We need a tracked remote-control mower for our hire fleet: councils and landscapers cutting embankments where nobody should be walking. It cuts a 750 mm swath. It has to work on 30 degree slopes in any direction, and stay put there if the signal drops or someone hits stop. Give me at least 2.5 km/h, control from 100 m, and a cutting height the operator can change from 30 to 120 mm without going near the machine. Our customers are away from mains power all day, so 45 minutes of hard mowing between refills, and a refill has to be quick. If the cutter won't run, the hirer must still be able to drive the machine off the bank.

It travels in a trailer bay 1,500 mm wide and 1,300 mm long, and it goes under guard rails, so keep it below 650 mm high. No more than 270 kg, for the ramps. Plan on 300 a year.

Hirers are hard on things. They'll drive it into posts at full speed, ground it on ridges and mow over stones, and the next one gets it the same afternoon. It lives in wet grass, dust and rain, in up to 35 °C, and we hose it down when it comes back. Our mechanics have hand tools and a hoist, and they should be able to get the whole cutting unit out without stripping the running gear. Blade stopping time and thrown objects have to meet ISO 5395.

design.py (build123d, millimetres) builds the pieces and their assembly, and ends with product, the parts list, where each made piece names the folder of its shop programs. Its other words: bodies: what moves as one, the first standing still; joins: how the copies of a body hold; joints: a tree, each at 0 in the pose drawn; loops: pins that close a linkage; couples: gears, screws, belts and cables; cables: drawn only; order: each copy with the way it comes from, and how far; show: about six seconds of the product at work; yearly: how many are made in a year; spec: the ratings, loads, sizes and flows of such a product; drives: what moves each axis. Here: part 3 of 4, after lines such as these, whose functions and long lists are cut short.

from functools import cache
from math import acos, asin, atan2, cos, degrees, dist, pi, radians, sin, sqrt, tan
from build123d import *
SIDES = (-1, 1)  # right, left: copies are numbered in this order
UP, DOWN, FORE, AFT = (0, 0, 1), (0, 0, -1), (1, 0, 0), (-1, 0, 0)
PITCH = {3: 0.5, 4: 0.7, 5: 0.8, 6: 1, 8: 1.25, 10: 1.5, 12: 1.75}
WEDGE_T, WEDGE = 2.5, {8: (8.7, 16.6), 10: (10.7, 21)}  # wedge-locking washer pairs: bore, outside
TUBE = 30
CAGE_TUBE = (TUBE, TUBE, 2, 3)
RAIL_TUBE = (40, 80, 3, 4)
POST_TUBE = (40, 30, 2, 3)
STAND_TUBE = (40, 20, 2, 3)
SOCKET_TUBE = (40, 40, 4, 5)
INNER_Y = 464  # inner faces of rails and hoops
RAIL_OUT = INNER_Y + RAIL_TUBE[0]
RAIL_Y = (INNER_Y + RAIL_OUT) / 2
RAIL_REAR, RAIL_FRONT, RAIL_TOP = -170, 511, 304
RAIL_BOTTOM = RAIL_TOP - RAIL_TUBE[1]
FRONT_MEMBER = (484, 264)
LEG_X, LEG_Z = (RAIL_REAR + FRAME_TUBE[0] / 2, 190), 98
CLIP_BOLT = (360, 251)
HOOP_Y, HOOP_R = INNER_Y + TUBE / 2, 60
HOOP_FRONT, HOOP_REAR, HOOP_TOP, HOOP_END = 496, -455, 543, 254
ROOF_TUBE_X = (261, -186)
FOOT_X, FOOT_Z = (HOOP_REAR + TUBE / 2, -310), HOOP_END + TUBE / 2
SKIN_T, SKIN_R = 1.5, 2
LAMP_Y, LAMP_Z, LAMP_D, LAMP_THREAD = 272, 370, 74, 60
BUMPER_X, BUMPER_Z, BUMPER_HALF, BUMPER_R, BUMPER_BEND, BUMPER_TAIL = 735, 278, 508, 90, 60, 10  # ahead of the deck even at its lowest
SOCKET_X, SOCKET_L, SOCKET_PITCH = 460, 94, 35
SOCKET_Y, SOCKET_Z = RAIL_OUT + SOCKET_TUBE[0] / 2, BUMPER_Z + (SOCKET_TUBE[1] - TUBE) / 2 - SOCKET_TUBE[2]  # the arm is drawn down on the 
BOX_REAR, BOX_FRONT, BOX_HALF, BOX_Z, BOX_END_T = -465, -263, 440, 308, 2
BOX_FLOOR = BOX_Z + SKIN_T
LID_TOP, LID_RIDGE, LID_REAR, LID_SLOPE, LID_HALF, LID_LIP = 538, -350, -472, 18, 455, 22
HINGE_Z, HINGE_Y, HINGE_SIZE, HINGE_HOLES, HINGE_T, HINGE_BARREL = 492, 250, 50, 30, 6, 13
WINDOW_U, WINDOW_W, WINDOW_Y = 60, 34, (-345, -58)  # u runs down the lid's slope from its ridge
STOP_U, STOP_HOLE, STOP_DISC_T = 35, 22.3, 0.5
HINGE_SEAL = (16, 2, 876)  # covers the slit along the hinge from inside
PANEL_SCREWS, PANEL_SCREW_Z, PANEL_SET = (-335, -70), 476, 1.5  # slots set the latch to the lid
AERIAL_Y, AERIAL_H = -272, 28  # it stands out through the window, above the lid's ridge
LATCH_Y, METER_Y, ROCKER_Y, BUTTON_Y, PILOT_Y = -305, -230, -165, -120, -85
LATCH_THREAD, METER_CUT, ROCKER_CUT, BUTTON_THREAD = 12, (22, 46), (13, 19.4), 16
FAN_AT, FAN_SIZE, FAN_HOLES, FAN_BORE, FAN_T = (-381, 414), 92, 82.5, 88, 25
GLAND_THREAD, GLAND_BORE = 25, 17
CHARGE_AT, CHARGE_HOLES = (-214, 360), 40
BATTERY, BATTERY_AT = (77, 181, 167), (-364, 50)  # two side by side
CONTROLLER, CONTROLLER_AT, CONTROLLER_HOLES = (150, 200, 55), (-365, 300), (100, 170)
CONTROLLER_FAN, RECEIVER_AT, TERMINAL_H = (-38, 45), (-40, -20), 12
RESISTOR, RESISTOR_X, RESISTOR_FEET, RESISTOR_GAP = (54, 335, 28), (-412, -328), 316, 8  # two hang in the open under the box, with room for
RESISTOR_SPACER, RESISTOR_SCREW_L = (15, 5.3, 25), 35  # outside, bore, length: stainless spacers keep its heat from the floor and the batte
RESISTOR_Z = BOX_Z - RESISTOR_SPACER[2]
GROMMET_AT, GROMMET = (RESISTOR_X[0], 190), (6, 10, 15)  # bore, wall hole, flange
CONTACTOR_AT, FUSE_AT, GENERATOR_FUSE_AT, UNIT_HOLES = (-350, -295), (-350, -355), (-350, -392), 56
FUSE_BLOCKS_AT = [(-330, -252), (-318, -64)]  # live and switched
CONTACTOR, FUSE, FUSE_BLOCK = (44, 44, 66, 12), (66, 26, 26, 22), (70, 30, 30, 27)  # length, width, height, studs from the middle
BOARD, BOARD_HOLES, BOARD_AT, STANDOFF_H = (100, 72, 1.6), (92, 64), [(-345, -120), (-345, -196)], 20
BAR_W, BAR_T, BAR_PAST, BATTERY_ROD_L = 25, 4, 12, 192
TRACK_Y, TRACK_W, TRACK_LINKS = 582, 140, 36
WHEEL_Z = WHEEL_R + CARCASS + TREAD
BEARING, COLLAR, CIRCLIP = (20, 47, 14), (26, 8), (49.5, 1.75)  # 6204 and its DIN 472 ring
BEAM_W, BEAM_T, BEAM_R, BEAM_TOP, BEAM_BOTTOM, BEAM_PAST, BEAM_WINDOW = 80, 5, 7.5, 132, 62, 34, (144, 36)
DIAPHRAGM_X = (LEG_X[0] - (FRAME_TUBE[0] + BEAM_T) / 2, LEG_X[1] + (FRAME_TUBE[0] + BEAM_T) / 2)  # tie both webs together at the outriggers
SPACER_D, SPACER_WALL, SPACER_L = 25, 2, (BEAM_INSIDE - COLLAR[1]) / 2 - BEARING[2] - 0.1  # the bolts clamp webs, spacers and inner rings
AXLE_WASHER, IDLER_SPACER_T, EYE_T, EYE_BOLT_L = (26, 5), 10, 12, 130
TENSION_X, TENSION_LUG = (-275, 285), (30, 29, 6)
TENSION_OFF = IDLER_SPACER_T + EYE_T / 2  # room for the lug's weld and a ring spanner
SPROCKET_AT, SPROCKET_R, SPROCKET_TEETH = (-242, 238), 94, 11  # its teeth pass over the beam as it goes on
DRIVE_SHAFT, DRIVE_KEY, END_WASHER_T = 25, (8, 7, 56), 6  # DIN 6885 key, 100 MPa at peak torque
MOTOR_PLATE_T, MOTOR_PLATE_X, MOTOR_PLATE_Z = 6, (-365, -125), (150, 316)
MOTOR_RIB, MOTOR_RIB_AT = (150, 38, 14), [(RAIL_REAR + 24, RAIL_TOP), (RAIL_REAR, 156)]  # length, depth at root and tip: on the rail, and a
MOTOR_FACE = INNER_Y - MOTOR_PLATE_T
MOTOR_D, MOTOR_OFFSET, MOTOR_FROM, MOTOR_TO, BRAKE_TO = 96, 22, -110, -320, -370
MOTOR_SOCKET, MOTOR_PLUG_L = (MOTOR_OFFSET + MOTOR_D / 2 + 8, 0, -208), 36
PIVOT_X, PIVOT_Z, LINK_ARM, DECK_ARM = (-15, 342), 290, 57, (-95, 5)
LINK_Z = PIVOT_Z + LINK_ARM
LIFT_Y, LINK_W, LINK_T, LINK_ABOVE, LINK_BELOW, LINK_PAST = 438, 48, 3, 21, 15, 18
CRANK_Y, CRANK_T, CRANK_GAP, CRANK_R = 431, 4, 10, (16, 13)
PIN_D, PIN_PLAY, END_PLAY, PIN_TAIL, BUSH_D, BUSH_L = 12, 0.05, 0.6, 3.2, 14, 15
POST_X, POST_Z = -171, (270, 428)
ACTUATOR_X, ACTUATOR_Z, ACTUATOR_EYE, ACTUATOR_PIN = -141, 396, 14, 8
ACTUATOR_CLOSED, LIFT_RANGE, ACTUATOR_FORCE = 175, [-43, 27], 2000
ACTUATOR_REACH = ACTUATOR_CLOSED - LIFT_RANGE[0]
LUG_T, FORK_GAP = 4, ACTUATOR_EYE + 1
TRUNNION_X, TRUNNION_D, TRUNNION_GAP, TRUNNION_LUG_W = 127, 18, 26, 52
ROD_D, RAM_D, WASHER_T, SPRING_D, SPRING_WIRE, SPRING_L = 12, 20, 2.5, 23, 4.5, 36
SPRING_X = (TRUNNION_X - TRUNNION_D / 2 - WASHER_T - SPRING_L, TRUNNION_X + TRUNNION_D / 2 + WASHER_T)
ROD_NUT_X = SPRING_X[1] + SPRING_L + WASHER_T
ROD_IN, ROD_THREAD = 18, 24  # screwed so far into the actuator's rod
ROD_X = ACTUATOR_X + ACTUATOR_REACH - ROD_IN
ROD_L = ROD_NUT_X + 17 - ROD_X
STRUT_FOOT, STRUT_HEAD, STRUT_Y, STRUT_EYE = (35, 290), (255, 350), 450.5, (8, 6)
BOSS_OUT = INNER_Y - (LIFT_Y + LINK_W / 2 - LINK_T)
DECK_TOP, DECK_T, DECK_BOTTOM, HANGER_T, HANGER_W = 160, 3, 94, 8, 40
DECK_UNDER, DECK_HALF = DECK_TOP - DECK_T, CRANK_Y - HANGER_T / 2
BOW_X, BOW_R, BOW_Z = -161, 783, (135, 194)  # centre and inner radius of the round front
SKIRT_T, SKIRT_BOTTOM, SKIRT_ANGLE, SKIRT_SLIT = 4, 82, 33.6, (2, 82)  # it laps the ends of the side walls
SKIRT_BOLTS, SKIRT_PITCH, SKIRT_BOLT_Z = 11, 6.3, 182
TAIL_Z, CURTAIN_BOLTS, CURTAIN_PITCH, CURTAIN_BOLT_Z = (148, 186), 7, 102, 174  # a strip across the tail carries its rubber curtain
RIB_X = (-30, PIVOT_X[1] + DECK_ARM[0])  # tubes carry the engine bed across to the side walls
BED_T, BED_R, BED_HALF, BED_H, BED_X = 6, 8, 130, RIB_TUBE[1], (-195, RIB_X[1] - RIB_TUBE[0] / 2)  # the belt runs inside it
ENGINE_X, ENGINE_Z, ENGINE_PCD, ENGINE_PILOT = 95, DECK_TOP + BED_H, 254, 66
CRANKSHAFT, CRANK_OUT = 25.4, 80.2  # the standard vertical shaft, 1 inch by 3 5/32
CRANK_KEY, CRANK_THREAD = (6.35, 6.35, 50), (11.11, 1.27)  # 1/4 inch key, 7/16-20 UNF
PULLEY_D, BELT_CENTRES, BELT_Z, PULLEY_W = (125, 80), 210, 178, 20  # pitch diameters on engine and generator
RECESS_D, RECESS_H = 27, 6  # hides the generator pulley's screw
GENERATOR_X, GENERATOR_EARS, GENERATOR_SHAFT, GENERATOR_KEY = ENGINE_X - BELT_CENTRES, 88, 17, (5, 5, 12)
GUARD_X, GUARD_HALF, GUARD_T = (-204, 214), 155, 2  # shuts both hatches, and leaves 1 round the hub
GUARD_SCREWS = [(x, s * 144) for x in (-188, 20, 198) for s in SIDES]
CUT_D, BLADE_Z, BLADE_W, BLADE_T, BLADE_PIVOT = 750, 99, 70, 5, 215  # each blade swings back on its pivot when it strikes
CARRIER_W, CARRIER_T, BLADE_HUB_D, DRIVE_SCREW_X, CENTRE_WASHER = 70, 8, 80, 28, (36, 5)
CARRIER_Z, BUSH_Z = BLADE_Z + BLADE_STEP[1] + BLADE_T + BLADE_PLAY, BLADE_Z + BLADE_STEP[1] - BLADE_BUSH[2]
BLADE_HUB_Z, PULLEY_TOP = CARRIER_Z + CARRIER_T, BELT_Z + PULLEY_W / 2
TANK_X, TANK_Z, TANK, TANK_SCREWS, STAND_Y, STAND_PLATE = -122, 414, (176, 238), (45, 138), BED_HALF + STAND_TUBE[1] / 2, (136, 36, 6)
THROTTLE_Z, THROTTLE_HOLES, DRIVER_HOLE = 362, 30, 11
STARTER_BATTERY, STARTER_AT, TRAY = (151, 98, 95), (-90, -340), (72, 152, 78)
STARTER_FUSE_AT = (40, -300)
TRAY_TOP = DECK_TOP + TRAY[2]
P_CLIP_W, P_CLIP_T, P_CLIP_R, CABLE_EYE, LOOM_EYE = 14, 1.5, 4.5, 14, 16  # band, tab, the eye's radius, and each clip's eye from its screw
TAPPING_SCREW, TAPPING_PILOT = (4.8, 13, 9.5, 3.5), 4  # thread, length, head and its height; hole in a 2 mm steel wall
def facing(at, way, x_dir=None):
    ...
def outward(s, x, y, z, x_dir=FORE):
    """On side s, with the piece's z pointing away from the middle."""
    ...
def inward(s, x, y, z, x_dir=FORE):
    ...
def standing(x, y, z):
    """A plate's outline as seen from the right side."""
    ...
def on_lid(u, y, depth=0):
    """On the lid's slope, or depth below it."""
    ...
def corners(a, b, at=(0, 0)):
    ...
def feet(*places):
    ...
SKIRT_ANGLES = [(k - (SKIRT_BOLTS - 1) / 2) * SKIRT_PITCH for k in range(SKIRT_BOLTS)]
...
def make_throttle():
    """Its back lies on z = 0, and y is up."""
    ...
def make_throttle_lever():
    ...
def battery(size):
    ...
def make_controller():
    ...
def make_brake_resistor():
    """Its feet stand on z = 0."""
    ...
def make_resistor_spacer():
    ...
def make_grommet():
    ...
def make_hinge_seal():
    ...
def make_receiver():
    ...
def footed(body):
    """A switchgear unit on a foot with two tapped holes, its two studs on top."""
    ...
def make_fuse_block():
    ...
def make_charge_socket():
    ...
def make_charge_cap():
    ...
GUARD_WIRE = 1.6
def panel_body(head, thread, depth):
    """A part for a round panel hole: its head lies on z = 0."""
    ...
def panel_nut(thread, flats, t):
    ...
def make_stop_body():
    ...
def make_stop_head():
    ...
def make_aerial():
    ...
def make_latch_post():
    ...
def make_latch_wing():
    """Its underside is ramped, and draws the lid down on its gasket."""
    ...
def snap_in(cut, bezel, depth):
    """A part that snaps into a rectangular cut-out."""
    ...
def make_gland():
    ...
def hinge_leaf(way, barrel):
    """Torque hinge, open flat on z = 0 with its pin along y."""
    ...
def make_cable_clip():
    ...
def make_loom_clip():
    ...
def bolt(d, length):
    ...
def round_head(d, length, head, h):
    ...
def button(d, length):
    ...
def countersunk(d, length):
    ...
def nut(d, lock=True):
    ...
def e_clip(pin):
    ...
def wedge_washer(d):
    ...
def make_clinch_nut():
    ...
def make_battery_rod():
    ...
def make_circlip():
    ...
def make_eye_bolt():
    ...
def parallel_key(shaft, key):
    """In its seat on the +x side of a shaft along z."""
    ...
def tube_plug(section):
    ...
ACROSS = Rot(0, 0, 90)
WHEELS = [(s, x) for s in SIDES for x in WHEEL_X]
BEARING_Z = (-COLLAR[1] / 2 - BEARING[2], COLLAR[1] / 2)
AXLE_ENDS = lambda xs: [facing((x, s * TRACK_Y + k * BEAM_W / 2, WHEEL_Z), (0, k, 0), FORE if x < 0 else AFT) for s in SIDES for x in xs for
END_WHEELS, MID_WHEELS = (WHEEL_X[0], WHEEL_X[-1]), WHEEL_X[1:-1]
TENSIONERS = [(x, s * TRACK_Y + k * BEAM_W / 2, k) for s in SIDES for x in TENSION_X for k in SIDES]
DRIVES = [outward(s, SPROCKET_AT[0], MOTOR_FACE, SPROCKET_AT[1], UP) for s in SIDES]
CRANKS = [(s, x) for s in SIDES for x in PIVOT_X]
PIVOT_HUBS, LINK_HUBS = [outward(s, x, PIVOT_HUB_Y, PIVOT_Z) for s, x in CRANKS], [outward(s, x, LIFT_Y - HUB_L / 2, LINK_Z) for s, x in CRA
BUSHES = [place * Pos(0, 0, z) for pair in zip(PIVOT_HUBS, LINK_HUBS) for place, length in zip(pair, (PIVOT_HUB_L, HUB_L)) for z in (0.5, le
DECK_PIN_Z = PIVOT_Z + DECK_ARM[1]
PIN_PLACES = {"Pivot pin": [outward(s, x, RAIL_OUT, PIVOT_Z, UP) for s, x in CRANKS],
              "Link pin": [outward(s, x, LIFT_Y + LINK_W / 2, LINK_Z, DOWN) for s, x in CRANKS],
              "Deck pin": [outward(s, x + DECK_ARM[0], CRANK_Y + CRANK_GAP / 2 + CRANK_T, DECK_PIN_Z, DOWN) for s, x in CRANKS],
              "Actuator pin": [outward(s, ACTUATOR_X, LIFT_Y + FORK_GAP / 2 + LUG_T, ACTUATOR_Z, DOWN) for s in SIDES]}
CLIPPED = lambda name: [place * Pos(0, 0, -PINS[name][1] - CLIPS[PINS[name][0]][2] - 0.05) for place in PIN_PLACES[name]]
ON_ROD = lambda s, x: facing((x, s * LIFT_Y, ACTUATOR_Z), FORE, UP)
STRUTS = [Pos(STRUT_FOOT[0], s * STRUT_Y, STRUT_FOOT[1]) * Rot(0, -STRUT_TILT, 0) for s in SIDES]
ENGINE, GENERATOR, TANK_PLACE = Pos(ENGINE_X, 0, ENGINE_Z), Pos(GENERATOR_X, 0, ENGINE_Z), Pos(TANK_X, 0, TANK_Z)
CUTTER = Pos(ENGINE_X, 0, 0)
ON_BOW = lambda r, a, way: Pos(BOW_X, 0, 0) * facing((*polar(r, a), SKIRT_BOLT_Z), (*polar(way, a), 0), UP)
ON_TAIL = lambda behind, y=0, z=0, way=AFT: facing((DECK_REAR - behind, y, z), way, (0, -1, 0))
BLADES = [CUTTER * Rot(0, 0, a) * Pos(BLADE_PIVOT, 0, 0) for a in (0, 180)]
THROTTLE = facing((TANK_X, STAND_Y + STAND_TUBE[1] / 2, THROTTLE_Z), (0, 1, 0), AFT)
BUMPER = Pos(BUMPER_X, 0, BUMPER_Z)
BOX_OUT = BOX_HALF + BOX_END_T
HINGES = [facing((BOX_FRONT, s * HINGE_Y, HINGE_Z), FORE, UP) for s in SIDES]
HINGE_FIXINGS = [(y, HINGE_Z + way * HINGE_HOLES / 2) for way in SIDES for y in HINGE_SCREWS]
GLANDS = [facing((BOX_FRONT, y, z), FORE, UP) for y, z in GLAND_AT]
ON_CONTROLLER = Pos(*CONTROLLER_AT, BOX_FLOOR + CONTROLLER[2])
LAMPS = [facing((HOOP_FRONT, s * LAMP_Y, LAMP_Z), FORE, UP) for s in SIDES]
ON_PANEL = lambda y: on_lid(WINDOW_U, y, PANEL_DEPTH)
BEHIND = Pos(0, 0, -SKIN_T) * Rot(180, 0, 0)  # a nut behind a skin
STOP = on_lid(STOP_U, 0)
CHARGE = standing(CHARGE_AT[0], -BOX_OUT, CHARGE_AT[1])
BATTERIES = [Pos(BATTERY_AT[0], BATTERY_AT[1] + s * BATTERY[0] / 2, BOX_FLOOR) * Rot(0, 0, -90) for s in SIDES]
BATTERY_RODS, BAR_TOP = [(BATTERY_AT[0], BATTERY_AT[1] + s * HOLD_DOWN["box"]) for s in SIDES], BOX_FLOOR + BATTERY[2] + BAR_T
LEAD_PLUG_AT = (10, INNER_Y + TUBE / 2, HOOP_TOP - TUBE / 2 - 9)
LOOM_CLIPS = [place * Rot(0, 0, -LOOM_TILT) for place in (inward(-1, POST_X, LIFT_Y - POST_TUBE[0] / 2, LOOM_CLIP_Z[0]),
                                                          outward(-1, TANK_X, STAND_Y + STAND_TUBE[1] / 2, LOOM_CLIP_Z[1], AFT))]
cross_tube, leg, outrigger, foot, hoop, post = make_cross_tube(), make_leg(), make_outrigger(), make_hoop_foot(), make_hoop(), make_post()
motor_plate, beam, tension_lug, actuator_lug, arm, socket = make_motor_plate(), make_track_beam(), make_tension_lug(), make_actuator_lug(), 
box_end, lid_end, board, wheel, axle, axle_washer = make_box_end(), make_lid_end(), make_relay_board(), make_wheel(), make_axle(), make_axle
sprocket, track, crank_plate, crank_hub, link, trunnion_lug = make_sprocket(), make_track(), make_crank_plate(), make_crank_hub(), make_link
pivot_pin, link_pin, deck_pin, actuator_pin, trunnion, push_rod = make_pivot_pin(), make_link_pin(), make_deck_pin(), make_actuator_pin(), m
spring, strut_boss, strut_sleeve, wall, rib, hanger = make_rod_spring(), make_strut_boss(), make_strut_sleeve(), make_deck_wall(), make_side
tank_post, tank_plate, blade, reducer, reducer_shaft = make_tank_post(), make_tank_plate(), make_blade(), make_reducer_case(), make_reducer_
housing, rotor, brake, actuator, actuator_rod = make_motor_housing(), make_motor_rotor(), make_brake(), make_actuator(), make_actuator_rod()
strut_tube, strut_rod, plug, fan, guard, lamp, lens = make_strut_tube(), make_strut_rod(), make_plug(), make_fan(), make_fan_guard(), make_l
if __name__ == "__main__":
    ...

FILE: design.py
    gland, cable_clip, circlip, eye_bolt, cage_plug, post_plug, rail_plug = make_gland(), make_cable_clip(), make_circlip(), make_eye_bolt(), *map(tube_plug, (CAGE_TUBE, POST_TUBE, RAIL_TUBE))
    fixed_leaf, lid_leaf = hinge_leaf(-1, (-HINGE_SIZE / 2, 6)), hinge_leaf(1, (6.2, HINGE_SIZE / 2))
    drive_key, gland_nut, motor_plug, blade_bush = parallel_key(DRIVE_SHAFT, DRIVE_KEY), panel_nut(GLAND_THREAD, 32, 6), make_motor_plug(), make_blade_bush()
    diaphragm, motor_rib, axle_spacer, idler_spacer, pivot_hub = make_diaphragm(), make_motor_rib(), make_axle_spacer(), make_idler_spacer(), make_pivot_hub()
    button_nut, clinch_nut, fuse_block, jam_nut = panel_nut(BUTTON_THREAD, 19, 3), make_clinch_nut(), make_fuse_block(), panel_nut(12, 18, 6)
    assembly = Compound(children=[
        Pos(0, -RAIL_Y, (RAIL_TOP + RAIL_BOTTOM) / 2) * make_right_rail(),  # Right rail-1
        Pos(0, RAIL_Y, (RAIL_TOP + RAIL_BOTTOM) / 2) * make_left_rail(),  # Left rail-1
        *[outward(s, CLIP_BOLT[0], INNER_Y, CLIP_BOLT[1]) * make_crush_tube() for s in SIDES],  # Crush tube
        *[outward(s, STRUT_FOOT[0], INNER_Y - BOSS_OUT, STRUT_FOOT[1]) * strut_boss for s in SIDES],  # Strut boss
        Pos(FRONT_MEMBER[0], 0, FRONT_MEMBER[1]) * ACROSS * make_front_member(),  # Front member-1
        *[facing((x, s * RAIL_Y, LEG_Z), (-s, 0, 0), DOWN) * leg for s in SIDES for x in LEG_X],  # Leg
        *[facing((x, s * RAIL_Y, LEG_Z), (s, 0, 0), (0, -s, 0)) * outrigger for s in SIDES for x in LEG_X],  # Outrigger
        *[Pos(0, s * TRACK_Y, WHEEL_Z) * beam for s in SIDES],  # Track beam
        *[facing((x, s * TRACK_Y, BEAM_TOP - BEAM_T), FORE, (0, 1, 0)) * diaphragm for s in SIDES for x in DIAPHRAGM_X],  # Diaphragm
        *[facing((x, y, WHEEL_Z), FORE, (0, k, 0)) * tension_lug for x, y, k in TENSIONERS],  # Tension lug
        *[standing(SPROCKET_AT[0], s * (MOTOR_FACE + MOTOR_PLATE_T / 2), SPROCKET_AT[1]) * motor_plate for s in SIDES],  # Motor plate
        *[facing((x, s * INNER_Y, z + MOTOR_PLATE_T / 2), (0, 0, s), FORE) * motor_rib for s in SIDES for x, z in MOTOR_RIB_AT],  # Motor rib
        *[facing((POST_X, s * LIFT_Y, 0), (s, 0, 0), UP) * post for s in SIDES],  # Post
        *[standing(ACTUATOR_X, s * LIFT_Y + k * (FORK_GAP + LUG_T) / 2, ACTUATOR_Z) * Rot(0, 0, -90) * actuator_lug for s in SIDES for k in SIDES],  # Actuator lug
        *[Pos(0, s * HOOP_Y, FOOT_Z) * foot for s in SIDES],  # Hoop foot
        *[Pos(0, s * HOOP_Y, 0) * hoop for s in SIDES],  # Hoop
        *[Pos(x, 0, z) * ACROSS * cross_tube for x, z in [*((x, HOOP_TOP) for x in ROOF_TUBE_X), (HOOP_REAR, BOX_Z - TUBE / 2)]],  # Cross tube
        make_hood(),  # Hood-1
        *[Pos(SOCKET_X, s * SOCKET_Y, SOCKET_Z) * socket for s in SIDES],  # Bumper socket
        BUMPER * make_bumper(),  # Bumper-1
        *[Pos(SOCKET_X, s * SOCKET_Y, BUMPER_Z) * Rot(90 + 90 * s, 0, 0) * arm for s in SIDES],  # Bumper arm
        *[facing((SOCKET_X + k * SOCKET_PITCH, s * SOCKET_Y, SOCKET_Z - SOCKET_TUBE[1] / 2), DOWN) * bolt(10, 25) for s in SIDES for k in SIDES],  # Bumper bolt
        *[place * cage_plug for s in SIDES
          for place in (BUMPER * bumper_end(s), facing((HOOP_REAR, s * HOOP_Y, HOOP_END), DOWN, FORE), facing((FOOT_X[1], s * HOOP_Y, FOOT_Z), FORE, UP))],  # Cage plug
        *[Pos(POST_X, s * LIFT_Y, POST_Z[1]) * ACROSS * post_plug for s in SIDES],  # Post plug
        *[facing((x, s * RAIL_Y, (RAIL_TOP + RAIL_BOTTOM) / 2), way, (0, 1, 0)) * rail_plug for s in SIDES
          for x, way in ((RAIL_FRONT, FORE), (RAIL_REAR, AFT))],  # Rail plug

        make_box(),  # Box-1
        make_box_front(),  # Box front-1
        *[standing(0, s * (BOX_HALF + BOX_END_T / 2), 0) * box_end for s in SIDES],  # Box end
        make_lid(),  # Lid-1
        *[standing(0, s * (LID_HALF - BOX_END_T / 2), 0) * lid_end for s in SIDES],  # Lid end
        *[place * fixed_leaf for place in HINGES],  # Hinge fixed leaf
        *[place * lid_leaf for place in HINGES],  # Hinge lid leaf
        *[facing((BOX_FRONT + HINGE_T, y, z), FORE) * countersunk(5, 12) for y, z in HINGE_FIXINGS],  # Hinge screw
        *[facing((BOX_FRONT - SKIN_T, y, z), AFT) * clinch_nut for y, z in HINGE_FIXINGS],  # Hinge nut
        Pos(BOX_FRONT - SKIN_T, 0, HINGE_Z - 1) * make_hinge_seal(),  # Hinge seal-1
        make_switch_panel(),  # Switch panel-1
        ON_PANEL(sum(WINDOW_Y) / 2) * make_panel_gasket(),  # Panel gasket-1
        *[facing((BOX_REAR, y, PANEL_SCREW_Z), AFT) * button(5, 10) for y in PANEL_SCREWS],  # Panel screw
        *[facing((BOX_REAR + 2 * SKIN_T, y, PANEL_SCREW_Z), FORE) * clinch_nut for y in PANEL_SCREWS],  # Panel nut
        ON_PANEL(LATCH_Y) * make_latch_post(),  # Latch post-1
        ON_PANEL(LATCH_Y) * make_latch_wing(),  # Latch wing-1
        ON_PANEL(LATCH_Y) * BEHIND * panel_nut(LATCH_THREAD, 17, 4),  # Latch nut-1
        ON_PANEL(METER_Y) * snap_in(METER_CUT, 3, 20),  # Battery meter-1
        ON_PANEL(ROCKER_Y) * snap_in(ROCKER_CUT, 6, 18),  # Main switch-1
        ON_PANEL(BUTTON_Y) * panel_body((19, 4), BUTTON_THREAD, 26),  # Overvoltage switch-1
        ON_PANEL(PILOT_Y) * panel_body((19, 5), BUTTON_THREAD, 22),  # Generator lamp-1
        ON_PANEL(AERIAL_Y) * make_aerial(),  # Aerial-1
        *[ON_PANEL(y) * BEHIND * button_nut for y in (BUTTON_Y, PILOT_Y, AERIAL_Y)],  # Switch nut
        STOP * ring(STOP_HOLE, 60, STOP_DISC_T),  # Stop disc-1
        STOP * Pos(0, 0, STOP_DISC_T) * make_stop_body(),  # Stop body-1
        STOP * Pos(0, 0, STOP_DISC_T) * make_stop_head(),  # Stop head-1
        STOP * BEHIND * ring(22, 29, 6),  # Stop nut-1
        *[outward(1, FAN_AT[0], y, FAN_AT[1]) * fan for y in (-BOX_HALF, BOX_HALF - FAN_T)],  # Fan
        *[outward(s, FAN_AT[0], BOX_OUT, FAN_AT[1]) * guard for s in SIDES],  # Fan guard
        *[outward(s, FAN_AT[0], BOX_OUT, FAN_AT[1], UP) * make_fan_cowl() for s in SIDES],  # Fan cowl
        *[outward(s, x, BOX_OUT + GUARD_WIRE + SKIN_T * (z > FAN_AT[1]), z) * round_head(*TAPPING_SCREW) for s in SIDES
          for x, z in corners(FAN_HOLES, FAN_HOLES, FAN_AT)],  # Fan screw
        *[place * gland for place in GLANDS],  # Gland
        *[place * BEHIND * gland_nut for place in GLANDS],  # Gland nut
        *[place * battery(BATTERY) for place in BATTERIES],  # Battery
        Pos(*BATTERY_AT, BOX_FLOOR + BATTERY[2]) * make_battery_bar(),  # Battery bar-1
        Pos(*BATTERY_AT, BOX_FLOOR) * make_battery_frame(),  # Battery frame-1
        *[Pos(x, y, (BOX_Z + BAR_TOP + BATTERY_ROD_L) / 2) * make_battery_rod() for x, y in BATTERY_RODS],  # Battery rod
        *[facing((x, y, z), way) * nut(6) for z, way in ((BOX_Z, DOWN), (BAR_TOP, UP)) for x, y in BATTERY_RODS],  # Battery nut
        Pos(*CONTROLLER_AT, BOX_FLOOR) * make_controller(),  # Controller-1
        ON_CONTROLLER * Pos(*RECEIVER_AT) * make_receiver(),  # Receiver-1
        *[facing((x, 0, RESISTOR_Z), DOWN, FORE) * make_brake_resistor() for x in RESISTOR_X],  # Brake resistor
        *[Pos(x, y, RESISTOR_Z) * make_resistor_spacer() for x, y in RESISTOR_SCREWS],  # Resistor spacer
        *[Pos(x, y, BOX_FLOOR) * button(5, RESISTOR_SCREW_L) for x, y in RESISTOR_SCREWS],  # Resistor screw
        Pos(*GROMMET_AT, BOX_Z) * make_grommet(),  # Grommet-1
        Pos(*CONTACTOR_AT, BOX_FLOOR) * footed(CONTACTOR),  # Contactor-1
        Pos(*FUSE_AT, BOX_FLOOR) * footed(FUSE),  # Main fuse-1
        Pos(*GENERATOR_FUSE_AT, BOX_FLOOR) * footed(FUSE),  # Generator fuse-1
        *[Pos(x, y, BOX_FLOOR) * fuse_block for x, y in FUSE_BLOCKS_AT],  # Fuse block
        *[facing((x, y, BOX_Z), DOWN) * button(5, 10) for x, y in FLOOR_SCREWS],  # Floor screw
        *[Pos(x, y, BOX_Z) * ring(3, 4.2, STANDOFF_H) for x, y in STANDOFFS],  # Standoff
        *[Pos(x, y, BOX_Z + STANDOFF_H) * board for x, y in BOARD_AT],  # Relay board
        *[Pos(x, y, BOX_Z + STANDOFF_H + BOARD[2]) * round_head(3, 6, 5.6, 2.4) for x, y in STANDOFFS],  # Board screw
        CHARGE * make_charge_socket(),  # Charge socket-1
        CHARGE * make_charge_cap(),  # Charge cap-1
        *[inward(-1, CHARGE_AT[0] + s * CHARGE_HOLES / 2, BOX_HALF, CHARGE_AT[1]) * button(5, 10) for s in SIDES],  # Socket screw
        *[place * lamp for place in LAMPS],  # Lamp
        *[place * lens for place in LAMPS],  # Lamp lens
        *[place * BEHIND * ring(LAMP_THREAD, LAMP_THREAD + 12, 8) for place in LAMPS],  # Lamp nut
        *[Pos(LEAD_PLUG_AT[0], s * LEAD_PLUG_AT[1], LEAD_PLUG_AT[2]) * Rot(180, 0, 0) * plug for s in SIDES],  # Lead plug
        *[facing((CLIP_BOLT[0], s * INNER_Y, CLIP_BOLT[1]), (0, -s, 0), (s, 0, 0)) * cable_clip for s in SIDES],  # Cable clip
        *[outward(s, CLIP_BOLT[0], RAIL_OUT, CLIP_BOLT[1]) * bolt(6, 50) for s in SIDES],  # Clip bolt
        *[inward(s, CLIP_BOLT[0], INNER_Y - P_CLIP_T, CLIP_BOLT[1]) * nut(6) for s in SIDES],  # Clip nut
        *[place * make_loom_clip() for place in LOOM_CLIPS],  # Loom clip
        *[place * Pos(0, 0, P_CLIP_T) * round_head(*TAPPING_SCREW) for place in LOOM_CLIPS],  # Loom screw, thread lock

        *[outward(s, x, TRACK_Y, WHEEL_Z) * wheel for s, x in WHEELS],  # Wheel
        *[outward(s, x, TRACK_Y, WHEEL_Z) * axle for s, x in WHEELS],  # Axle

        *[outward(s, x, TRACK_Y + z, WHEEL_Z) * ring(BEARING[0], 28.6, BEARING[2]) for s, x in WHEELS for z in BEARING_Z],  # Bearing inner ring
        *[outward(s, x, TRACK_Y + z, WHEEL_Z) * ring(28.8, *BEARING[1:]) for s, x in WHEELS for z in BEARING_Z],  # Bearing outer ring
        *[outward(s, x, TRACK_Y + BEARING_Z[1] + BEARING[2] + 0.05, WHEEL_Z) * circlip for s, x in WHEELS],  # Circlip
        *[outward(s, x, TRACK_Y + z, WHEEL_Z) * axle_spacer for s, x in WHEELS for z in (BEARING_Z[0] - SPACER_L, BEARING_Z[1] + BEARING[2])],  # Axle spacer
        *[place * axle_washer for place in AXLE_ENDS(MID_WHEELS)],  # Axle washer
        *[place * idler_spacer for place in AXLE_ENDS(END_WHEELS)],  # Idler spacer
        *[place * Pos(0, 0, AXLE_WASHER[1]) * bolt(10, 25) for place in AXLE_ENDS(MID_WHEELS)],  # Axle bolt
        *[place * Pos(0, 0, IDLER_SPACER_T) * eye_bolt for place in AXLE_ENDS(END_WHEELS)],  # Tension screw
        *[place * Pos(0, 0, IDLER_SPACER_T + EYE_T) * bolt(10, 45) for place in AXLE_ENDS(END_WHEELS)],  # Idler bolt
        *[facing((x + way * TENSION_LUG[2] / 2, y + k * TENSION_OFF, WHEEL_Z), (way, 0, 0), UP) * nut(10, False) for x, y, k in TENSIONERS for way in SIDES],  # Tension nut
        *[place * reducer for place in DRIVES],  # Reducer case
        *[place * reducer_shaft for place in DRIVES],  # Reducer shaft
        *[place * Pos(0, 0, z) * ring(30.05, 62, 16) for place in DRIVES for z in OUTPUT_BEARINGS],  # Output bearing
        *[place * Pos(0, 0, OUTPUT_BEARINGS[1] + 19) * make_output_seal() for place in DRIVES],  # Output seal
        *[place * housing for place in DRIVES],  # Motor housing
        *[place * Pos(MOTOR_OFFSET, 0, MOTOR_TO + 30) * ring(49, MOTOR_D - 8, MOTOR_FROM - MOTOR_TO - 60) for place in DRIVES],  # Motor stator
        *[place * rotor for place in DRIVES],  # Motor rotor
        *[place * Pos(MOTOR_OFFSET, 0, z) * ring(ROTOR_SHAFT + 0.05, 35, 11) for place in DRIVES for z in ROTOR_BEARINGS],  # Rotor bearing
        *[place * brake for place in DRIVES],  # Motor brake
        *[place * facing(MOTOR_SOCKET, FORE) * motor_plug for place in DRIVES],  # Motor plug
        *[place * Pos(x, y, MOTOR_PLATE_T) * wedge_washer(8) for place in DRIVES for x, y in REDUCER_BOLTS],  # Reducer washer
        *[place * Pos(x, y, MOTOR_PLATE_T + WEDGE_T) * bolt(8, 20) for place in DRIVES for x, y in REDUCER_BOLTS],  # Reducer bolt
        *[place * Pos(0, 0, TRACK_Y - MOTOR_FACE) * drive_key for place in DRIVES],  # Drive key
        *[place * Pos(0, 0, TRACK_Y - MOTOR_FACE) * sprocket for place in DRIVES],  # Sprocket
        *[place * Pos(0, 0, SHAFT_END + 1) * ring(10.5, 40, END_WASHER_T) for place in DRIVES],  # Sprocket washer
        *[place * Pos(0, 0, SHAFT_END + 1 + END_WASHER_T) * bolt(10, 25) for place in DRIVES],  # Sprocket bolt
        *[Pos(0, s * TRACK_Y, 0) * track for s in SIDES],  # Track

        *[standing(x, s * CRANK_Y + k * (CRANK_GAP + CRANK_T) / 2, PIVOT_Z) * crank_plate for s, x in CRANKS for k in SIDES],  # Crank plate
        *[place * pivot_hub for place in PIVOT_HUBS],  # Pivot hub
        *[place * crank_hub for place in LINK_HUBS],  # Crank hub
        *[place * ring(PIN_D, BUSH_D, BUSH_L) for place in BUSHES],  # Crank bush
        *[place * pivot_pin for place in PIN_PLACES["Pivot pin"]],  # Pivot pin
        *[place * link_pin for place in PIN_PLACES["Link pin"]],  # Link pin
        *[place * deck_pin for place in PIN_PLACES["Deck pin"]],  # Deck pin
        *[place * actuator_pin for place in PIN_PLACES["Actuator pin"]],  # Actuator pin
        *[place * e_clip(PIN_D) for name in ("Pivot pin", "Link pin", "Deck pin") for place in CLIPPED(name)],  # Pin clip
        *[place * e_clip(ACTUATOR_PIN) for place in CLIPPED("Actuator pin")],  # Actuator clip
        *[Pos(0, s * LIFT_Y, LINK_Z) * link for s in SIDES],  # Link
        *[standing(TRUNNION_X, s * LIFT_Y + k * (TRUNNION_GAP + LUG_T) / 2, ACTUATOR_Z) * trunnion_lug for s in SIDES for k in SIDES],  # Trunnion lug
        *[outward(s, TRUNNION_X, LIFT_Y, ACTUATOR_Z) * trunnion for s in SIDES],  # Trunnion
        *[Pos(ACTUATOR_X, s * LIFT_Y, ACTUATOR_Z) * actuator for s in SIDES],  # Actuator
        *[Pos(ACTUATOR_X, s * LIFT_Y, ACTUATOR_Z) * actuator_rod for s in SIDES],  # Actuator rod
        *[ON_ROD(s, ROD_X) * push_rod for s in SIDES],  # Push rod
        *[ON_ROD(s, x) * spring for s in SIDES for x in SPRING_X],  # Rod spring
        *[ON_ROD(s, x) * ring(13, 24, WASHER_T) for s in SIDES for end in SPRING_X for x in (end - WASHER_T, end + SPRING_L)],  # Rod washer
        *[ON_ROD(s, ROD_NUT_X) * nut(12) for s in SIDES],  # Rod nut
        *[place * strut_tube for place in STRUTS],  # Strut tube
        *[place * strut_rod for place in STRUTS],  # Strut rod
        *[inward(s, x, INNER_Y - BOSS_OUT, z) * strut_sleeve for s in SIDES for x, z in (STRUT_FOOT, STRUT_HEAD)],  # Strut sleeve
        *[inward(s, x, STRUT_SEAT, z) * button(6, 25) for s in SIDES for x, z in (STRUT_FOOT, STRUT_HEAD)],  # Strut screw
        *[outward(s, STRUT_HEAD[0], LIFT_Y + LINK_W / 2, STRUT_HEAD[1]) * nut(6) for s in SIDES],  # Strut nut

        Pos(0, 0, DECK_UNDER) * make_deck_plate(),  # Deck plate-1
        Pos(0, 0, DECK_TOP) * make_engine_bed(),  # Engine bed-1
        facing((BED_X[0] + 5, 0, ENGINE_Z - BED_T), FORE, (0, 1, 0)) * make_bed_end(),  # Bed end-1
        *[Pos(0, 0, (DECK_UNDER + DECK_BOTTOM) / 2) * Rot(90 - 90 * s, 0, 0) * wall for s in SIDES],  # Deck wall
        Pos(BOW_X, 0, 0) * make_deck_bow(),  # Deck bow-1
        ON_TAIL(0) * make_tail_strip(),  # Tail strip-1
        Pos(RIB_X[1], 0, DECK_TOP + BED_H / 2) * ACROSS * make_deck_rib(),  # Deck rib-1
        *[Pos(RIB_X[0], 0, DECK_TOP + BED_H / 2) * Rot(0, 0, 90 * s) * rib for s in SIDES],  # Side rib
        *[standing(x + DECK_ARM[0], s * CRANK_Y, DECK_PIN_Z) * hanger for s, x in CRANKS],  # Hanger
        *[outward(s, x + DECK_ARM[0], DECK_HALF, DECK_PIN_Z) * ring(PIN_D, BUSH_D, HANGER_T) for s, x in CRANKS],  # Hanger bush
        *[facing((TANK_X, s * STAND_Y, 0), (0, 1, 0), UP) * tank_post for s in SIDES],  # Tank post
        *[Pos(TANK_X, s * STAND_Y, TANK_Z - STAND_PLATE[2]) * Rot(0, 0, 90 - 90 * s) * tank_plate for s in SIDES],  # Tank plate
        Pos(*STARTER_AT, DECK_TOP) * make_battery_tray(),  # Battery tray-1
        Pos(BOW_X, 0, 0) * make_skirt(),  # Skirt-1
        *[ON_BOW(BOW_R + DECK_T + SKIRT_T, a, 1) * ring(6.4, 18, 1.6) for a in SKIRT_ANGLES],  # Skirt washer
        *[ON_BOW(BOW_R + DECK_T + SKIRT_T + 1.6, a, 1) * button(6, 20) for a in SKIRT_ANGLES],  # Skirt screw
        *[ON_BOW(BOW_R - 0.02, a, -1) * nut(6) for a in SKIRT_ANGLES],  # Skirt nut
        ON_TAIL(DECK_T) * make_curtain(),  # Curtain-1
        *[ON_TAIL(DECK_T + SKIRT_T, y, CURTAIN_BOLT_Z) * ring(6.4, 18, 1.6) for y in CURTAIN_YS],  # Skirt washer
        *[ON_TAIL(DECK_T + SKIRT_T + 1.6, y, CURTAIN_BOLT_Z) * button(6, 20) for y in CURTAIN_YS],  # Skirt screw
        *[ON_TAIL(0, y, CURTAIN_BOLT_Z, FORE) * nut(6) for y in CURTAIN_YS],  # Skirt nut
        ENGINE * make_crankcase(),  # Crankcase-1
        ENGINE * make_crankshaft(),  # Crankshaft-1
        ENGINE * make_shroud(),  # Engine shroud-1
        ENGINE * make_fan_screen(),  # Fan screen-1
        ENGINE * make_silencer(),  # Silencer-1
        ENGINE * make_air_cleaner(),  # Air cleaner-1
        ENGINE * make_starter(),  # Starter-1
        ENGINE * Pos(*SOLENOID, SOLENOID_Z) * make_solenoid(),  # Solenoid-1
        ENGINE * Pos(*DIPSTICK, DIPSTICK_TOP) * knob(44, 16, 4),  # Dipstick cap-1
        ENGINE * Pos(*CHOKE, CHOKE_TOP) * knob(24, 30, 6),  # Choke knob-1
        ENGINE * Pos(*LOOM_PLUG) * plug,  # Engine plug-1
        *[facing((ENGINE_X + x, y, ENGINE_Z - BED_T), DOWN) * wedge_washer(10) for x, y in ENGINE_BOLTS],  # Engine washer
        *[facing((ENGINE_X + x, y, ENGINE_Z - BED_T - WEDGE_T), DOWN) * bolt(10, 25) for x, y in ENGINE_BOLTS],  # Engine bolt
        CUTTER * Pos(0, 0, CRANK_KEY_Z) * parallel_key(CRANKSHAFT, CRANK_KEY),  # Crank key-1
        CUTTER * Pos(0, 0, BLADE_HUB_Z) * make_blade_hub(),  # Blade hub-1
        CUTTER * Pos(0, 0, CARRIER_Z) * make_blade_carrier(),  # Blade carrier-1
        *[CUTTER * facing((s * DRIVE_SCREW_X, 0, CARRIER_Z), DOWN) * wedge_washer(8) for s in SIDES],  # Carrier washer
        *[CUTTER * facing((s * DRIVE_SCREW_X, 0, CARRIER_Z - WEDGE_T), DOWN) * bolt(8, 20) for s in SIDES],  # Carrier bolt
        CUTTER * facing((0, 0, CARRIER_Z), DOWN) * ring(11.5, *CENTRE_WASHER),  # Centre washer-1
        CUTTER * facing((0, 0, CARRIER_Z - CENTRE_WASHER[1]), DOWN) * bolt(CRANK_THREAD[0], 38),  # Centre bolt-1
        *[place * Pos(0, 0, BLADE_Z) * blade for place in BLADES],  # Blade
        *[place * Pos(0, 0, BUSH_Z) * blade_bush for place in BLADES],  # Blade bush
        *[place * facing((0, 0, BUSH_Z), DOWN) * bolt(12, 25) for place in BLADES],  # Blade bolt
        *[place * Pos(0, 0, BLADE_HUB_Z) * jam_nut for place in BLADES],  # Blade nut
        GENERATOR * make_generator(),  # Generator-1
        GENERATOR * make_generator_rotor(),  # Generator rotor-1
        *[GENERATOR * Pos(0, s * GENERATOR_EARS, 12) * wedge_washer(8) for s in SIDES],  # Generator washer
        *[GENERATOR * Pos(0, s * GENERATOR_EARS, 12 + WEDGE_T) * bolt(8, 25) for s in SIDES],  # Generator bolt
        Pos(GENERATOR_X, 0, (ENGINE_Z + GENERATOR_END + PULLEY_TOP) / 2) * parallel_key(GENERATOR_SHAFT, GENERATOR_KEY),  # Generator key-1
        Pos(GENERATOR_X, 0, PULLEY_TOP - PULLEY_W) * make_generator_pulley(),  # Generator pulley-1
        Pos(GENERATOR_X, 0, PULLEY_TOP - PULLEY_W + RECESS_H - 3) * ring(6.4, 25, 3),  # Pulley washer-1
        facing((GENERATOR_X, 0, PULLEY_TOP - PULLEY_W + RECESS_H - 3), DOWN) * button(6, 16),  # Pulley screw-1
        Pos(ENGINE_X, 0, BELT_Z) * make_belt(),  # Belt-1
        Pos(0, 0, DECK_UNDER - GUARD_T) * make_belt_guard(),  # Belt guard-1
        *[facing((x, y, DECK_UNDER - GUARD_T), DOWN) * bolt(6, 16) for x, y in GUARD_SCREWS],  # Guard bolt
        *[Pos(x, y, DECK_TOP) * nut(6) for x, y in GUARD_SCREWS],  # Guard nut
        TANK_PLACE * make_tank(),  # Tank-1
        TANK_PLACE * Pos(0, 0, TANK_TOP + 2) * make_tank_cap(),  # Tank cap-1
        TANK_PLACE * Pos(0, -84, TANK_TOP) * make_fuel_gauge(),  # Fuel gauge-1
        *[TANK_PLACE * Pos(x, y, 3) * bolt(6, 10) for x, y in corners(2 * TANK_SCREWS[0], 2 * TANK_SCREWS[1])],  # Tank bolt
        THROTTLE * make_throttle(),  # Throttle-1
        THROTTLE * make_throttle_lever(),  # Throttle lever-1
        *[THROTTLE * facing((0, s * THROTTLE_HOLES / 2, -STAND_TUBE[2]), DOWN) * button(5, 10) for s in SIDES],  # Throttle screw
        Pos(*STARTER_AT, TRAY_TOP) * make_starter_frame(),  # Starter frame-1
        Pos(*STARTER_AT, TRAY_TOP) * battery(STARTER_BATTERY),  # Starter battery-1
        Pos(*STARTER_AT, TRAY_TOP + STARTER_BATTERY[2]) * make_starter_bar(),  # Starter bar-1
        *[Pos(STARTER_AT[0], STARTER_AT[1] + s * HOLD_DOWN["deck"], TRAY_TOP + STARTER_BATTERY[2] + BAR_T) * bolt(6, 110) for s in SIDES],  # Starter bolt
        *[facing((STARTER_AT[0], STARTER_AT[1] + s * HOLD_DOWN["deck"], TRAY_TOP - DECK_T), DOWN) * nut(6) for s in SIDES],  # Starter nut
        Pos(*STARTER_FUSE_AT, DECK_TOP) * footed(FUSE),  # Starter fuse-1
        *[facing((x, y, DECK_UNDER), DOWN) * button(5, 10) for x, y in feet(STARTER_FUSE_AT)],  # Fuse screw
    ])


# ---- The product ----

def of(name, *numbers):
    return [f"{name}-{k}" for k in numbers or (1,)]


def share(name, group, each=1):
    """The copies of one group, side or station, counted from 0."""
    return of(name, *range(group * each + 1, (group + 1) * each + 1))


def every(name, count):
    return share(name, 0, count)


def ones(*names):
    return [f"{name}-1" for name in names]


def joined(how, firsts, seconds):
    return [[a, b, how] for a in firsts for b in seconds]


def thread(male, d, start, end, pitch=None):
    return {"male": male, "d": d, "pitch": pitch or PITCH[d], "from": list(start), "to": list(end)}


def tapped(d, places, mouth, floor):
    return [thread(False, d, (x, y, mouth), (x, y, floor)) for x, y in places]


def unit(name, parts):
    """The parts of one bought unit: piece -> material, finish, grams and threads."""
    return {piece: {"bought": name, "material": material, "finish": finish, "grams": grams, **({"threads": rest[0]} if rest else {})}
            for piece, (material, finish, grams, *rest) in parts.items()}


def bought(piece, name, *data):
    return unit(name, {piece: data})


def made(material, finish, *names):
    return {name: {"folder": name.lower().replace(" ", "_"), "material": material, "finish": finish} for name in names}


def bushing(d, pitch, length):
    return [thread(True, d, (0, 0, 0), (0, 0, -length), pitch)]


def ring_thread(d, pitch, length):
    return [thread(False, d, (0, 0, 0), (0, 0, length), pitch)]


STEEL, BLACK, ZINC, PLASTIC = "mild steel S235", "#1b1d23 paint", "zinc steel", "black plastic"
FOOT_THREADS = tapped(5, feet((0, 0)), 0, 9)
STANDARD = {"Bumper bolt": "ISO4017 M10x25", "Hinge screw": "ISO10642 M5x12", "Hinge nut": "CLINCH M5", "Panel screw": "ISO7380 M5x10",
            "Panel nut": "CLINCH M5", "Resistor screw": f"ISO7380 M5x{RESISTOR_SCREW_L}", "Standoff": f"STANDOFF M3x{STANDOFF_H}",
            "Fan screw": "TAPPING 4.8x13", "Battery rod": f"ROD M6x{BATTERY_ROD_L}", "Battery nut": "ISO7040 M6", "Floor screw": "ISO7380 M5x10",
            "Board screw": "ISO7045 M3x6", "Socket screw": "ISO7380 M5x10", "Clip bolt": "ISO4017 M6x50", "Clip nut": "ISO7040 M6",
            "Axle bolt": "ISO4017 M10x25", "Idler bolt": "ISO4017 M10x45", "Tension nut": "ISO4032 M10", "Reducer bolt": "ISO4017 M8x20",
            "Sprocket bolt": "ISO4017 M10x25", "Pin clip": "DIN6799 9", "Actuator clip": "DIN6799 6", "Rod washer": "ISO7089 M12",
            "Rod nut": "ISO7040 M12", "Strut screw": "ISO7380 M6x25", "Strut nut": "ISO7040 M6", "Skirt screw": "ISO7380 M6x20", "Skirt nut": "ISO7040 M6",
            "Engine bolt": "ISO4017 M10x25", "Carrier bolt": "ISO4017 M8x20", "Blade bolt": "ISO4017 M12x25", "Blade nut": "ISO4035 M12",
            "Generator bolt": "ISO4017 M8x25", "Pulley screw": "ISO7380 M6x16", "Guard bolt": "ISO4017 M6x16", "Guard nut": "ISO7040 M6",
            "Tank bolt": "ISO4017 M6x10", "Throttle screw": "ISO7380 M5x10",
            "Starter bolt": "ISO4017 M6x110", "Starter nut": "ISO7040 M6", "Fuse screw": "ISO7380 M5x10", "Loom screw, thread lock": "TAPPING 4.8x13"}
ENGINE_PARTS = {"Crankcase": ("aluminium A380", "#6f6b66 paint", 17500, tapped(10, ENGINE_BOLTS, 0, 20)),
                "Crankshaft": ("steel C45", "blackened steel", 10500,
                               [thread(False, CRANK_THREAD[0], (0, 0, CRANK_END), (0, 0, CRANK_END + 32), CRANK_THREAD[1])]),
                "Engine shroud": ("PP", "#7b7874 plastic", 900), "Fan screen": ("PP", "#4b4e55 plastic", 160),
                "Silencer": ("stainless steel 304", "blackened steel", 1900),
                "Air cleaner": ("PP", PLASTIC, 900), "Starter": ("steel", BLACK, 1800), "Solenoid": ("steel", "brass", 220),
                "Dipstick cap": ("PA6", "#e8c217 plastic", 30),
                "Choke knob": ("PA6", "#e8581c plastic", 15), "Engine plug": ("PA6", "white plastic", 12)}
GEARMOTOR_PARTS = {"Reducer case": ("aluminium A380", BLACK, 2600, tapped(8, REDUCER_BOLTS, 0, -18)),
                   "Reducer shaft": ("alloy steel 42CrMo4", "bright steel", 3100, tapped(10, [(0, 0)], SHAFT_END, SHAFT_END - 24)),
                   "Output bearing": ("bearing steel 100Cr6", "bright steel", 200), "Output seal": ("rubber NBR", "black rubber", 25),
                   "Motor housing": ("aluminium 6063-T6", BLACK, 1200),
                   "Motor stator": ("electrical steel M400-50A", "copper", 2900), "Motor rotor": ("steel C45", "bright steel", 1700),
                   "Rotor bearing": ("bearing steel 100Cr6", "bright steel", 45),
                   "Motor brake": ("steel", ZINC, 900), "Motor plug": ("PA6", PLASTIC, 60)}
TANK_PARTS = {"Tank": ("steel DC01", "#d5131f paint", 1400), "Tank cap": ("PA6", "#2c2f37 plastic", 60), "Fuel gauge": ("PA6", PLASTIC, 40)}
PIECES = {
    **made(STEEL, BLACK, "Right rail", "Left rail", "Crush tube", "Strut boss", "Front member", "Leg", "Outrigger", "Diaphragm", "Tension lug", "Post",
           "Actuator lug", "Hoop foot", "Hoop", "Cross tube", "Bumper socket", "Bumper arm", "Battery bar", "Starter bar", "Battery frame", "Starter frame",
           "Crank plate", "Crank hub", "Pivot hub", "Link", "Trunnion lug", "Deck plate", "Engine bed", "Bed end", "Deck wall", "Deck bow", "Tail strip",
           "Deck rib", "Side rib", "Hanger", "Tank post", "Tank plate", "Battery tray", "Belt guard"),
    **made("steel DC01", BLACK, "Hood", "Box", "Box front", "Box end", "Lid", "Lid end", "Switch panel", "Fan cowl"),
    **made("ductile iron", BLACK, "Wheel", "Sprocket"),
    **made("steel C45", ZINC, "Axle", "Link pin", "Deck pin", "Actuator pin", "Trunnion", "Push rod", "Strut sleeve", "Blade hub", "Generator pulley"),
    **made(STEEL, ZINC, "Axle washer", "Axle spacer", "Idler spacer"),
    **made("structural steel S355", BLACK, "Blade carrier", "Track beam", "Motor plate", "Motor rib", "Bumper"),
    **made("alloy steel 42CrMo4", ZINC, "Pivot pin"), **made("alloy steel 42CrMo4", "blackened steel", "Blade", "Blade bush"),
    **made("spring steel", ZINC, "Rod spring"), **made("rubber", "#2b2c30 rubber", "Skirt", "Curtain"), **made("foam", "black rubber", "Panel gasket"),
    **made("FR4", "green", "Relay board"),
    **{piece: {"bought": name, "finish": ZINC} for piece, name in STANDARD.items()},
    **unit("vertical-shaft petrol engine 452 cc, 4-stroke, electric start, fuel and oil pumps, fuel valve that shuts without current, spark arrester, "
           "fused 12 V loom, governed to 2450 rpm", ENGINE_PARTS),
    **unit("brushless motor 24 V 900 W with 40:1 gearbox, Hall sensors, spring brake and plug-in lead", GEARMOTOR_PARTS),
    **unit("sealed ball bearing 6204-2RS, 20 x 47 x 14",
           {"Bearing inner ring": ("bearing steel 100Cr6", "bright steel", 36), "Bearing outer ring": ("bearing steel 100Cr6", "bright steel", 70)}),
    **unit("steel fuel tank 3.6 l with vented cap, gauge, and tap with filter", TANK_PARTS),
    **unit("generator 28 V 1500 W with rectifier and regulator", {"Generator": ("aluminium A380", BLACK, 4200),
                                                                  "Generator rotor": ("steel", "bright steel", 2600,
                                                                                      tapped(6, [(0, 0)], GENERATOR_END, GENERATOR_END + 16))}),
    **unit(f"electric linear actuator 24 V, {ACTUATOR_FORCE} N, 5 mm/s, stroke {LIFT_RANGE[1] - LIFT_RANGE[0]}, closed {ACTUATOR_CLOSED}, end switches, rod tapped M12",
           {"Actuator": ("aluminium and zinc", "aluminium", 800),
            "Actuator rod": ("stainless steel", "chrome", 240, [thread(False, ROD_D, (ACTUATOR_REACH, 0, 0), (ACTUATOR_REACH - ROD_THREAD, 0, 0))])}),
    **unit("gas spring 6/15 with 8 mm eyes, stroke 100, length 265, 200 N", {"Strut tube": (STEEL, BLACK, 70), "Strut rod": ("steel C45", "chrome", 36)}),
    **unit("torque hinge 50 x 50, 2.5 N m, for M5", {"Hinge fixed leaf": ("zinc", BLACK, 70), "Hinge lid leaf": ("zinc", BLACK, 50)}),
    **unit("quarter-turn wing latch with detent, M12", {"Latch post": ("zinc", BLACK, 25, bushing(LATCH_THREAD, 1, 10)), "Latch wing": ("PA6", PLASTIC, 6)}),
    **bought("Latch nut", "panel nut M12 x 1", "steel", ZINC, 4, ring_thread(LATCH_THREAD, 1, 4)),
    **unit("emergency stop button 22 mm, 40 mm head, latching, 2 NC, IP65",
           {"Stop body": ("PA6", PLASTIC, 42, bushing(22, 1.5, 13)), "Stop head": ("PA6", "#d5131f plastic", 14)}),
    **bought("Stop nut", "fixing ring M22 x 1.5", "PA6", "grey plastic", 4, ring_thread(22, 1.5, 6)),
    **bought("Stop disc", "yellow legend disc 60 mm", "PVC", "#f0cf12 plastic", 2),
    **unit("throttle lever with friction pivot and Bowden cable",
           {"Throttle": ("PA6", PLASTIC, 90, tapped(5, [(0, s * THROTTLE_HOLES / 2) for s in SIDES], 0, 9)), "Throttle lever": ("steel", PLASTIC, 40)}),
    **unit("LED lamp 24 V 6 W, IP67, M60 body", {"Lamp": ("aluminium", "chrome", 140, bushing(LAMP_THREAD, 1.5, 32)), "Lamp lens": ("PC", "clear", 20)}),
    **bought("Lamp nut", "ring nut M60 x 1.5", "PA6", PLASTIC, 12, ring_thread(LAMP_THREAD, 1.5, 8)),
    **unit("charging socket 24 V 10 A with cap and fuse",
           {"Charge socket": ("PA6", PLASTIC, 60, tapped(5, [(s * CHARGE_HOLES / 2, 0) for s in SIDES], 0, 10)), "Charge cap": ("TPE", "#e8581c plastic", 12)}),
    **bought("Battery meter", "battery meter 24 V, snap-in, IP65", "ABS", PLASTIC, 20),
    **bought("Main switch", "main rocker switch 24 V 10 A, snap-in, IP65", "PA6", "#d5131f plastic", 6),
    **bought("Overvoltage switch", "overvoltage trip 24 V 5 A, opens at 31 V, with reset button 16 mm, IP65", "brass", "chrome", 16, bushing(BUTTON_THREAD, 1, 14)),
    **bought("Generator lamp", "generator fault lamp, LED 24 V, 16 mm, IP65", "PC", "#d5131f plastic", 8, bushing(BUTTON_THREAD, 1, 14)),
    **bought("Switch nut", "panel nut M16 x 1", "brass", "chrome", 3, ring_thread(BUTTON_THREAD, 1, 3)),
    **bought("Fan", "axial fan 92 x 92 x 25, 24 V 3 W", "PBT-GF30", PLASTIC, 95),
    **bought("Fan guard", "wire finger guard for a 92 mm fan", "steel", "chrome", 22),
    **bought("Gland", "cable gland M25 x 1.5, cable 9 to 17 mm, or two cables in a two-hole insert", "PA6", PLASTIC, 20, bushing(GLAND_THREAD, 1.5, 9)),
    **bought("Gland nut", "gland locknut M25 x 1.5", "PA6", PLASTIC, 3, ring_thread(GLAND_THREAD, 1.5, 6)),
    **bought("Battery", "sealed lead battery 12 V 20 Ah", "ABS", "#2c2f37 plastic", 6000),
    **bought("Starter battery", "sealed lead starter battery 12 V 12 Ah", "ABS", "#149a78 plastic", 3700),
    **bought("Controller", "two-channel brushless motor controller 24 V, 2 x 80 A peak, RC inputs, brake chopper, separately fed enable and brake outputs",
             "aluminium", "aluminium", 1400, tapped(5, corners(*CONTROLLER_HOLES), 0, 10)),
    **bought("Brake resistor", "aluminium-cased brake resistor 2 ohm 500 W, IP65", "aluminium", "aluminium", 900,
             tapped(5, [(0, s * RESISTOR_FEET / 2) for s in SIDES], 0, 12)),
    **bought("Resistor spacer", "stainless spacer for M5, {} x {} x {}".format(*RESISTOR_SPACER), "stainless steel 304", "stainless steel", 31),
    **bought("Grommet", "push-in grommet for a 10 mm hole, bore 6", "rubber EPDM", "black rubber", 1),
    **bought("Hinge seal", f"self-adhesive sealing strip 16 x 2, {HINGE_SEAL[2]} long", "rubber EPDM", "black rubber", 32),
    **bought("Receiver", "2.4 GHz radio receiver, 8 channels, failsafe, 5 V", "ABS", PLASTIC, 18),
    **bought("Contactor", "main contactor 24 V 200 A with precharge resistor", "PA6", PLASTIC, 380, FOOT_THREADS),
    **bought("Main fuse", "bolt-down fuse 125 A in its holder, with stud boots", "PA6", "#d5131f plastic", 70, FOOT_THREADS),
    **bought("Generator fuse", "bolt-down fuse 70 A in its holder, with stud boots", "PA6", "#d5131f plastic", 70, FOOT_THREADS),
    **bought("Starter fuse", "bolt-down fuse 150 A in its holder, with stud boots", "PA6", PLASTIC, 70, FOOT_THREADS),
    **bought("Fuse block", "blade fuse block 32 V, 4 ways, with minus bus", "PA6", PLASTIC, 80, FOOT_THREADS),
    **bought("Aerial", "2.4 GHz stub aerial, 16 mm, IP67", "ABS", PLASTIC, 14, bushing(BUTTON_THREAD, 1, 14)),
    **bought("Lead plug", "keyed plug and socket 24 V 10 A, with adhesive mount", "PA6", "white plastic", 12),
    **bought("Cable clip", "P-clip 6 mm for M6", "PA6", PLASTIC, 2),
    **bought("Loom clip", "black steel P-clip 6 mm for M5, with a vinyl-dipped eye", "steel", BLACK, 5),
    **bought("Cage plug", "ribbed tube plug 30 x 30", "HDPE", PLASTIC, 5), **bought("Post plug", "ribbed tube plug 40 x 30", "HDPE", PLASTIC, 6),
    **bought("Rail plug", "ribbed tube plug 80 x 40", "HDPE", PLASTIC, 14),
    **bought("Track", "rubber track 140 wide, 36 steel links at 57 pitch, steel cords", "rubber", "#45474d rubber", 8500),
    **bought("Belt", "cogged V-belt AX28, 13 x 8, inside length 711", "rubber", "black rubber", 78),
    **bought("Circlip", "bore circlip DIN 472 47 x 1.75, groove 49.5 x 1.85", "spring steel", "blackened steel", 6.5),
    **bought("Tension screw", "eye bolt DIN 444 M10 x 130", "steel", "blackened steel", 95, [thread(True, 10, (30, 0, EYE_T / 2), (EYE_BOLT_L, 0, EYE_T / 2))]),
    **bought("Drive key", "shaft key 8 x 7 x 56, round ends", "steel C45", "bright steel", 24),
    **bought("Crank key", "shaft key 1/4 inch square x 50, round ends", "steel C45", "bright steel", 15),
    **bought("Generator key", "shaft key 5 x 5 x 12, round ends", "steel C45", "bright steel", 2),
    **bought("Sprocket washer", "hardened shaft end washer 10.5 x 40 x 6", "steel", ZINC, 55),
    **bought("Skirt washer", "large washer ISO7093 M6, 18 x 1.6", "steel", ZINC, 3),
    **bought("Centre washer", "blade washer 7/16 inch, 36 x 5", "steel", ZINC, 36),
    **bought("Pulley washer", "hardened shaft end washer 6.4 x 25 x 3", "steel", ZINC, 11),
    **{piece: {"bought": f"wedge-locking washer pair M{d}, wide", "material": "steel", "finish": ZINC, "grams": grams}
       for piece, d, grams in (("Reducer washer", 8, 3), ("Carrier washer", 8, 3), ("Generator washer", 8, 3), ("Engine washer", 10, 4.5))},
    **bought("Centre bolt", "hexagon bolt 7/16-20 UNF x 1 1/2, grade 8", "steel", ZINC, 42, bushing(*CRANK_THREAD, 38)),
    **bought("Crank bush", "wrapped composite bush 12 x 14 x 15", "mild steel strip with sintered bronze and PTFE lining", "tin-plated steel", 4.6),
    **bought("Hanger bush", "wrapped composite bush 12 x 14 x 8", "mild steel strip with sintered bronze and PTFE lining", "tin-plated steel", 2.5)}
for springy in ("Circlip", "Belt"):
    PIECES[springy]["flexible"] = True
PIECES["Push rod"]["threads"] = [thread(True, ROD_D, (0, 0, 0), (0, 0, ROD_IN + 1)), thread(True, ROD_D, (0, 0, ROD_L), (0, 0, ROD_L - ROD_THREAD))]


def put(copies, way=UP, travel=100):
    return {"put": copies, "from": list(way), "travel": travel}


def each(copies, way=UP, travel=100):
    return [put([copy], way, travel) for copy in copies]


def via(copies, *moves):
    return {"put": copies, "path": [list(move) for move in moves]}


def group(name, first, *steps):
    return {"group": name, "steps": [{"put": first}, *steps]}


def hinge(name, on, at, axis=(0, 1, 0), **more):
    return {"name": name, "type": "hinge", "on": on, "moves": name, "at": list(at), "axis": list(axis), **more}


def slide(name, on, moves, at, axis, **more):
    return {"name": name, "type": "slide", "on": on, "moves": moves, "at": list(at), "axis": list(axis), **more}


def pinned(a, b, at):
    return {"between": [a, b], "at": list(at), "axis": [0, 1, 0]}


def spot(place, *point):
    return [round(c, 2) for c in (place * Pos(*point)).position]

def cable(d, finish, *legs):
    """legs: a body's name, then the corners that it carries, and so on. Each corner is rounded as widely as the straights beside it allow."""
    bodies, points, through = [], [], []
    for leg in legs:
        if isinstance(leg, str):
            body = leg
        else:
            bodies.append(body)
            points.append(Vector(*leg))
    runs = [b - a for a, b in zip(points, points[1:])]
    ways = [run.normalized() for run in runs]
    needs = [0, *(tan(radians(a.get_angle(b)) / 2) for a, b in zip(ways, ways[1:])), 0]
    radii = [run.length / max(a + b, 0.01) for run, a, b in zip(runs, needs, needs[1:])]
    reach = [0, *(need * min(a, b, WIDEST_BEND) for need, a, b in zip(needs[1:], radii, radii[1:])), 0]
    for k, way in enumerate(ways):
        for body, at in ((bodies[k], points[k] + way * reach[k]), (bodies[k + 1], points[k + 1] - way * reach[k + 1])):
            if through and (at - through[-1][1]).length < 1:
                through.pop()
            through.append((body, at, way))
    return {"d": d, "finish": finish, "through": [[body, [round(c, 2) for c in at], [round(c, 3) for c in way]] for body, at, way in through]}


WIDEST_BEND = 80
HAND = ("right", "left")
LID_NORMAL = Plane(on_lid(0, 0)).z_dir
OFF_LID, INTO_LID = [round(c, 4) for c in LID_NORMAL], [round(-c, 4) for c in LID_NORMAL]
CUTTER_PARTS = ones("Crankshaft", "Crank key", "Blade hub", "Blade carrier", "Centre washer", "Centre bolt") + [
    copy for name in ("Carrier washer", "Carrier bolt", "Blade bush", "Blade bolt", "Blade nut") for copy in every(name, 2)]
ON_DECK = {"Deck plate": 1, "Engine bed": 1, "Bed end": 1, "Deck wall": 2, "Deck bow": 1, "Tail strip": 1, "Deck rib": 1, "Side rib": 2, "Hanger": 4,
           "Hanger bush": 4, "Tank post": 2, "Tank plate": 2, "Battery tray": 1, "Skirt": 1, "Curtain": 1,
           **{name: SKIRT_BOLTS + CURTAIN_BOLTS for name in ("Skirt washer", "Skirt screw", "Skirt nut")},
           "Engine washer": 4, "Engine bolt": 4, "Generator": 1, "Generator washer": 2, "Generator bolt": 2, "Belt": 1, "Belt guard": 1,
           "Guard bolt": len(GUARD_SCREWS), "Guard nut": len(GUARD_SCREWS), "Tank bolt": 4, "Throttle": 1, "Throttle screw": 2, "Starter frame": 1,
           "Starter battery": 1, "Starter bar": 1, "Starter bolt": 2, "Starter nut": 2, "Starter fuse": 1, "Fuse screw": 2,
           **{name: 1 for name in (*ENGINE_PARTS, *TANK_PARTS) if name != "Crankshaft"}}
BODIES = {"frame": ones("Right rail"), "deck": [copy for name, count in ON_DECK.items() for copy in every(name, count)], "cutter": CUTTER_PARTS,
          "blade 1": of("Blade", 1), "blade 2": of("Blade", 2),
          "generator": ones("Generator rotor", "Generator key", "Generator pulley", "Pulley washer", "Pulley screw"), "throttle": ones("Throttle lever"),
          "lid": (ones("Lid", "Stop disc", "Stop body", "Stop nut") + every("Lid end", 2) + every("Hinge lid leaf", 2)
                  + share("Hinge screw", 1, 4) + share("Hinge nut", 1, 4)),
          "latch": ones("Latch wing"), "stop button": ones("Stop head")}
BODIES["deck"] += of("Loom clip", 2) + of("Loom screw, thread lock", 2)
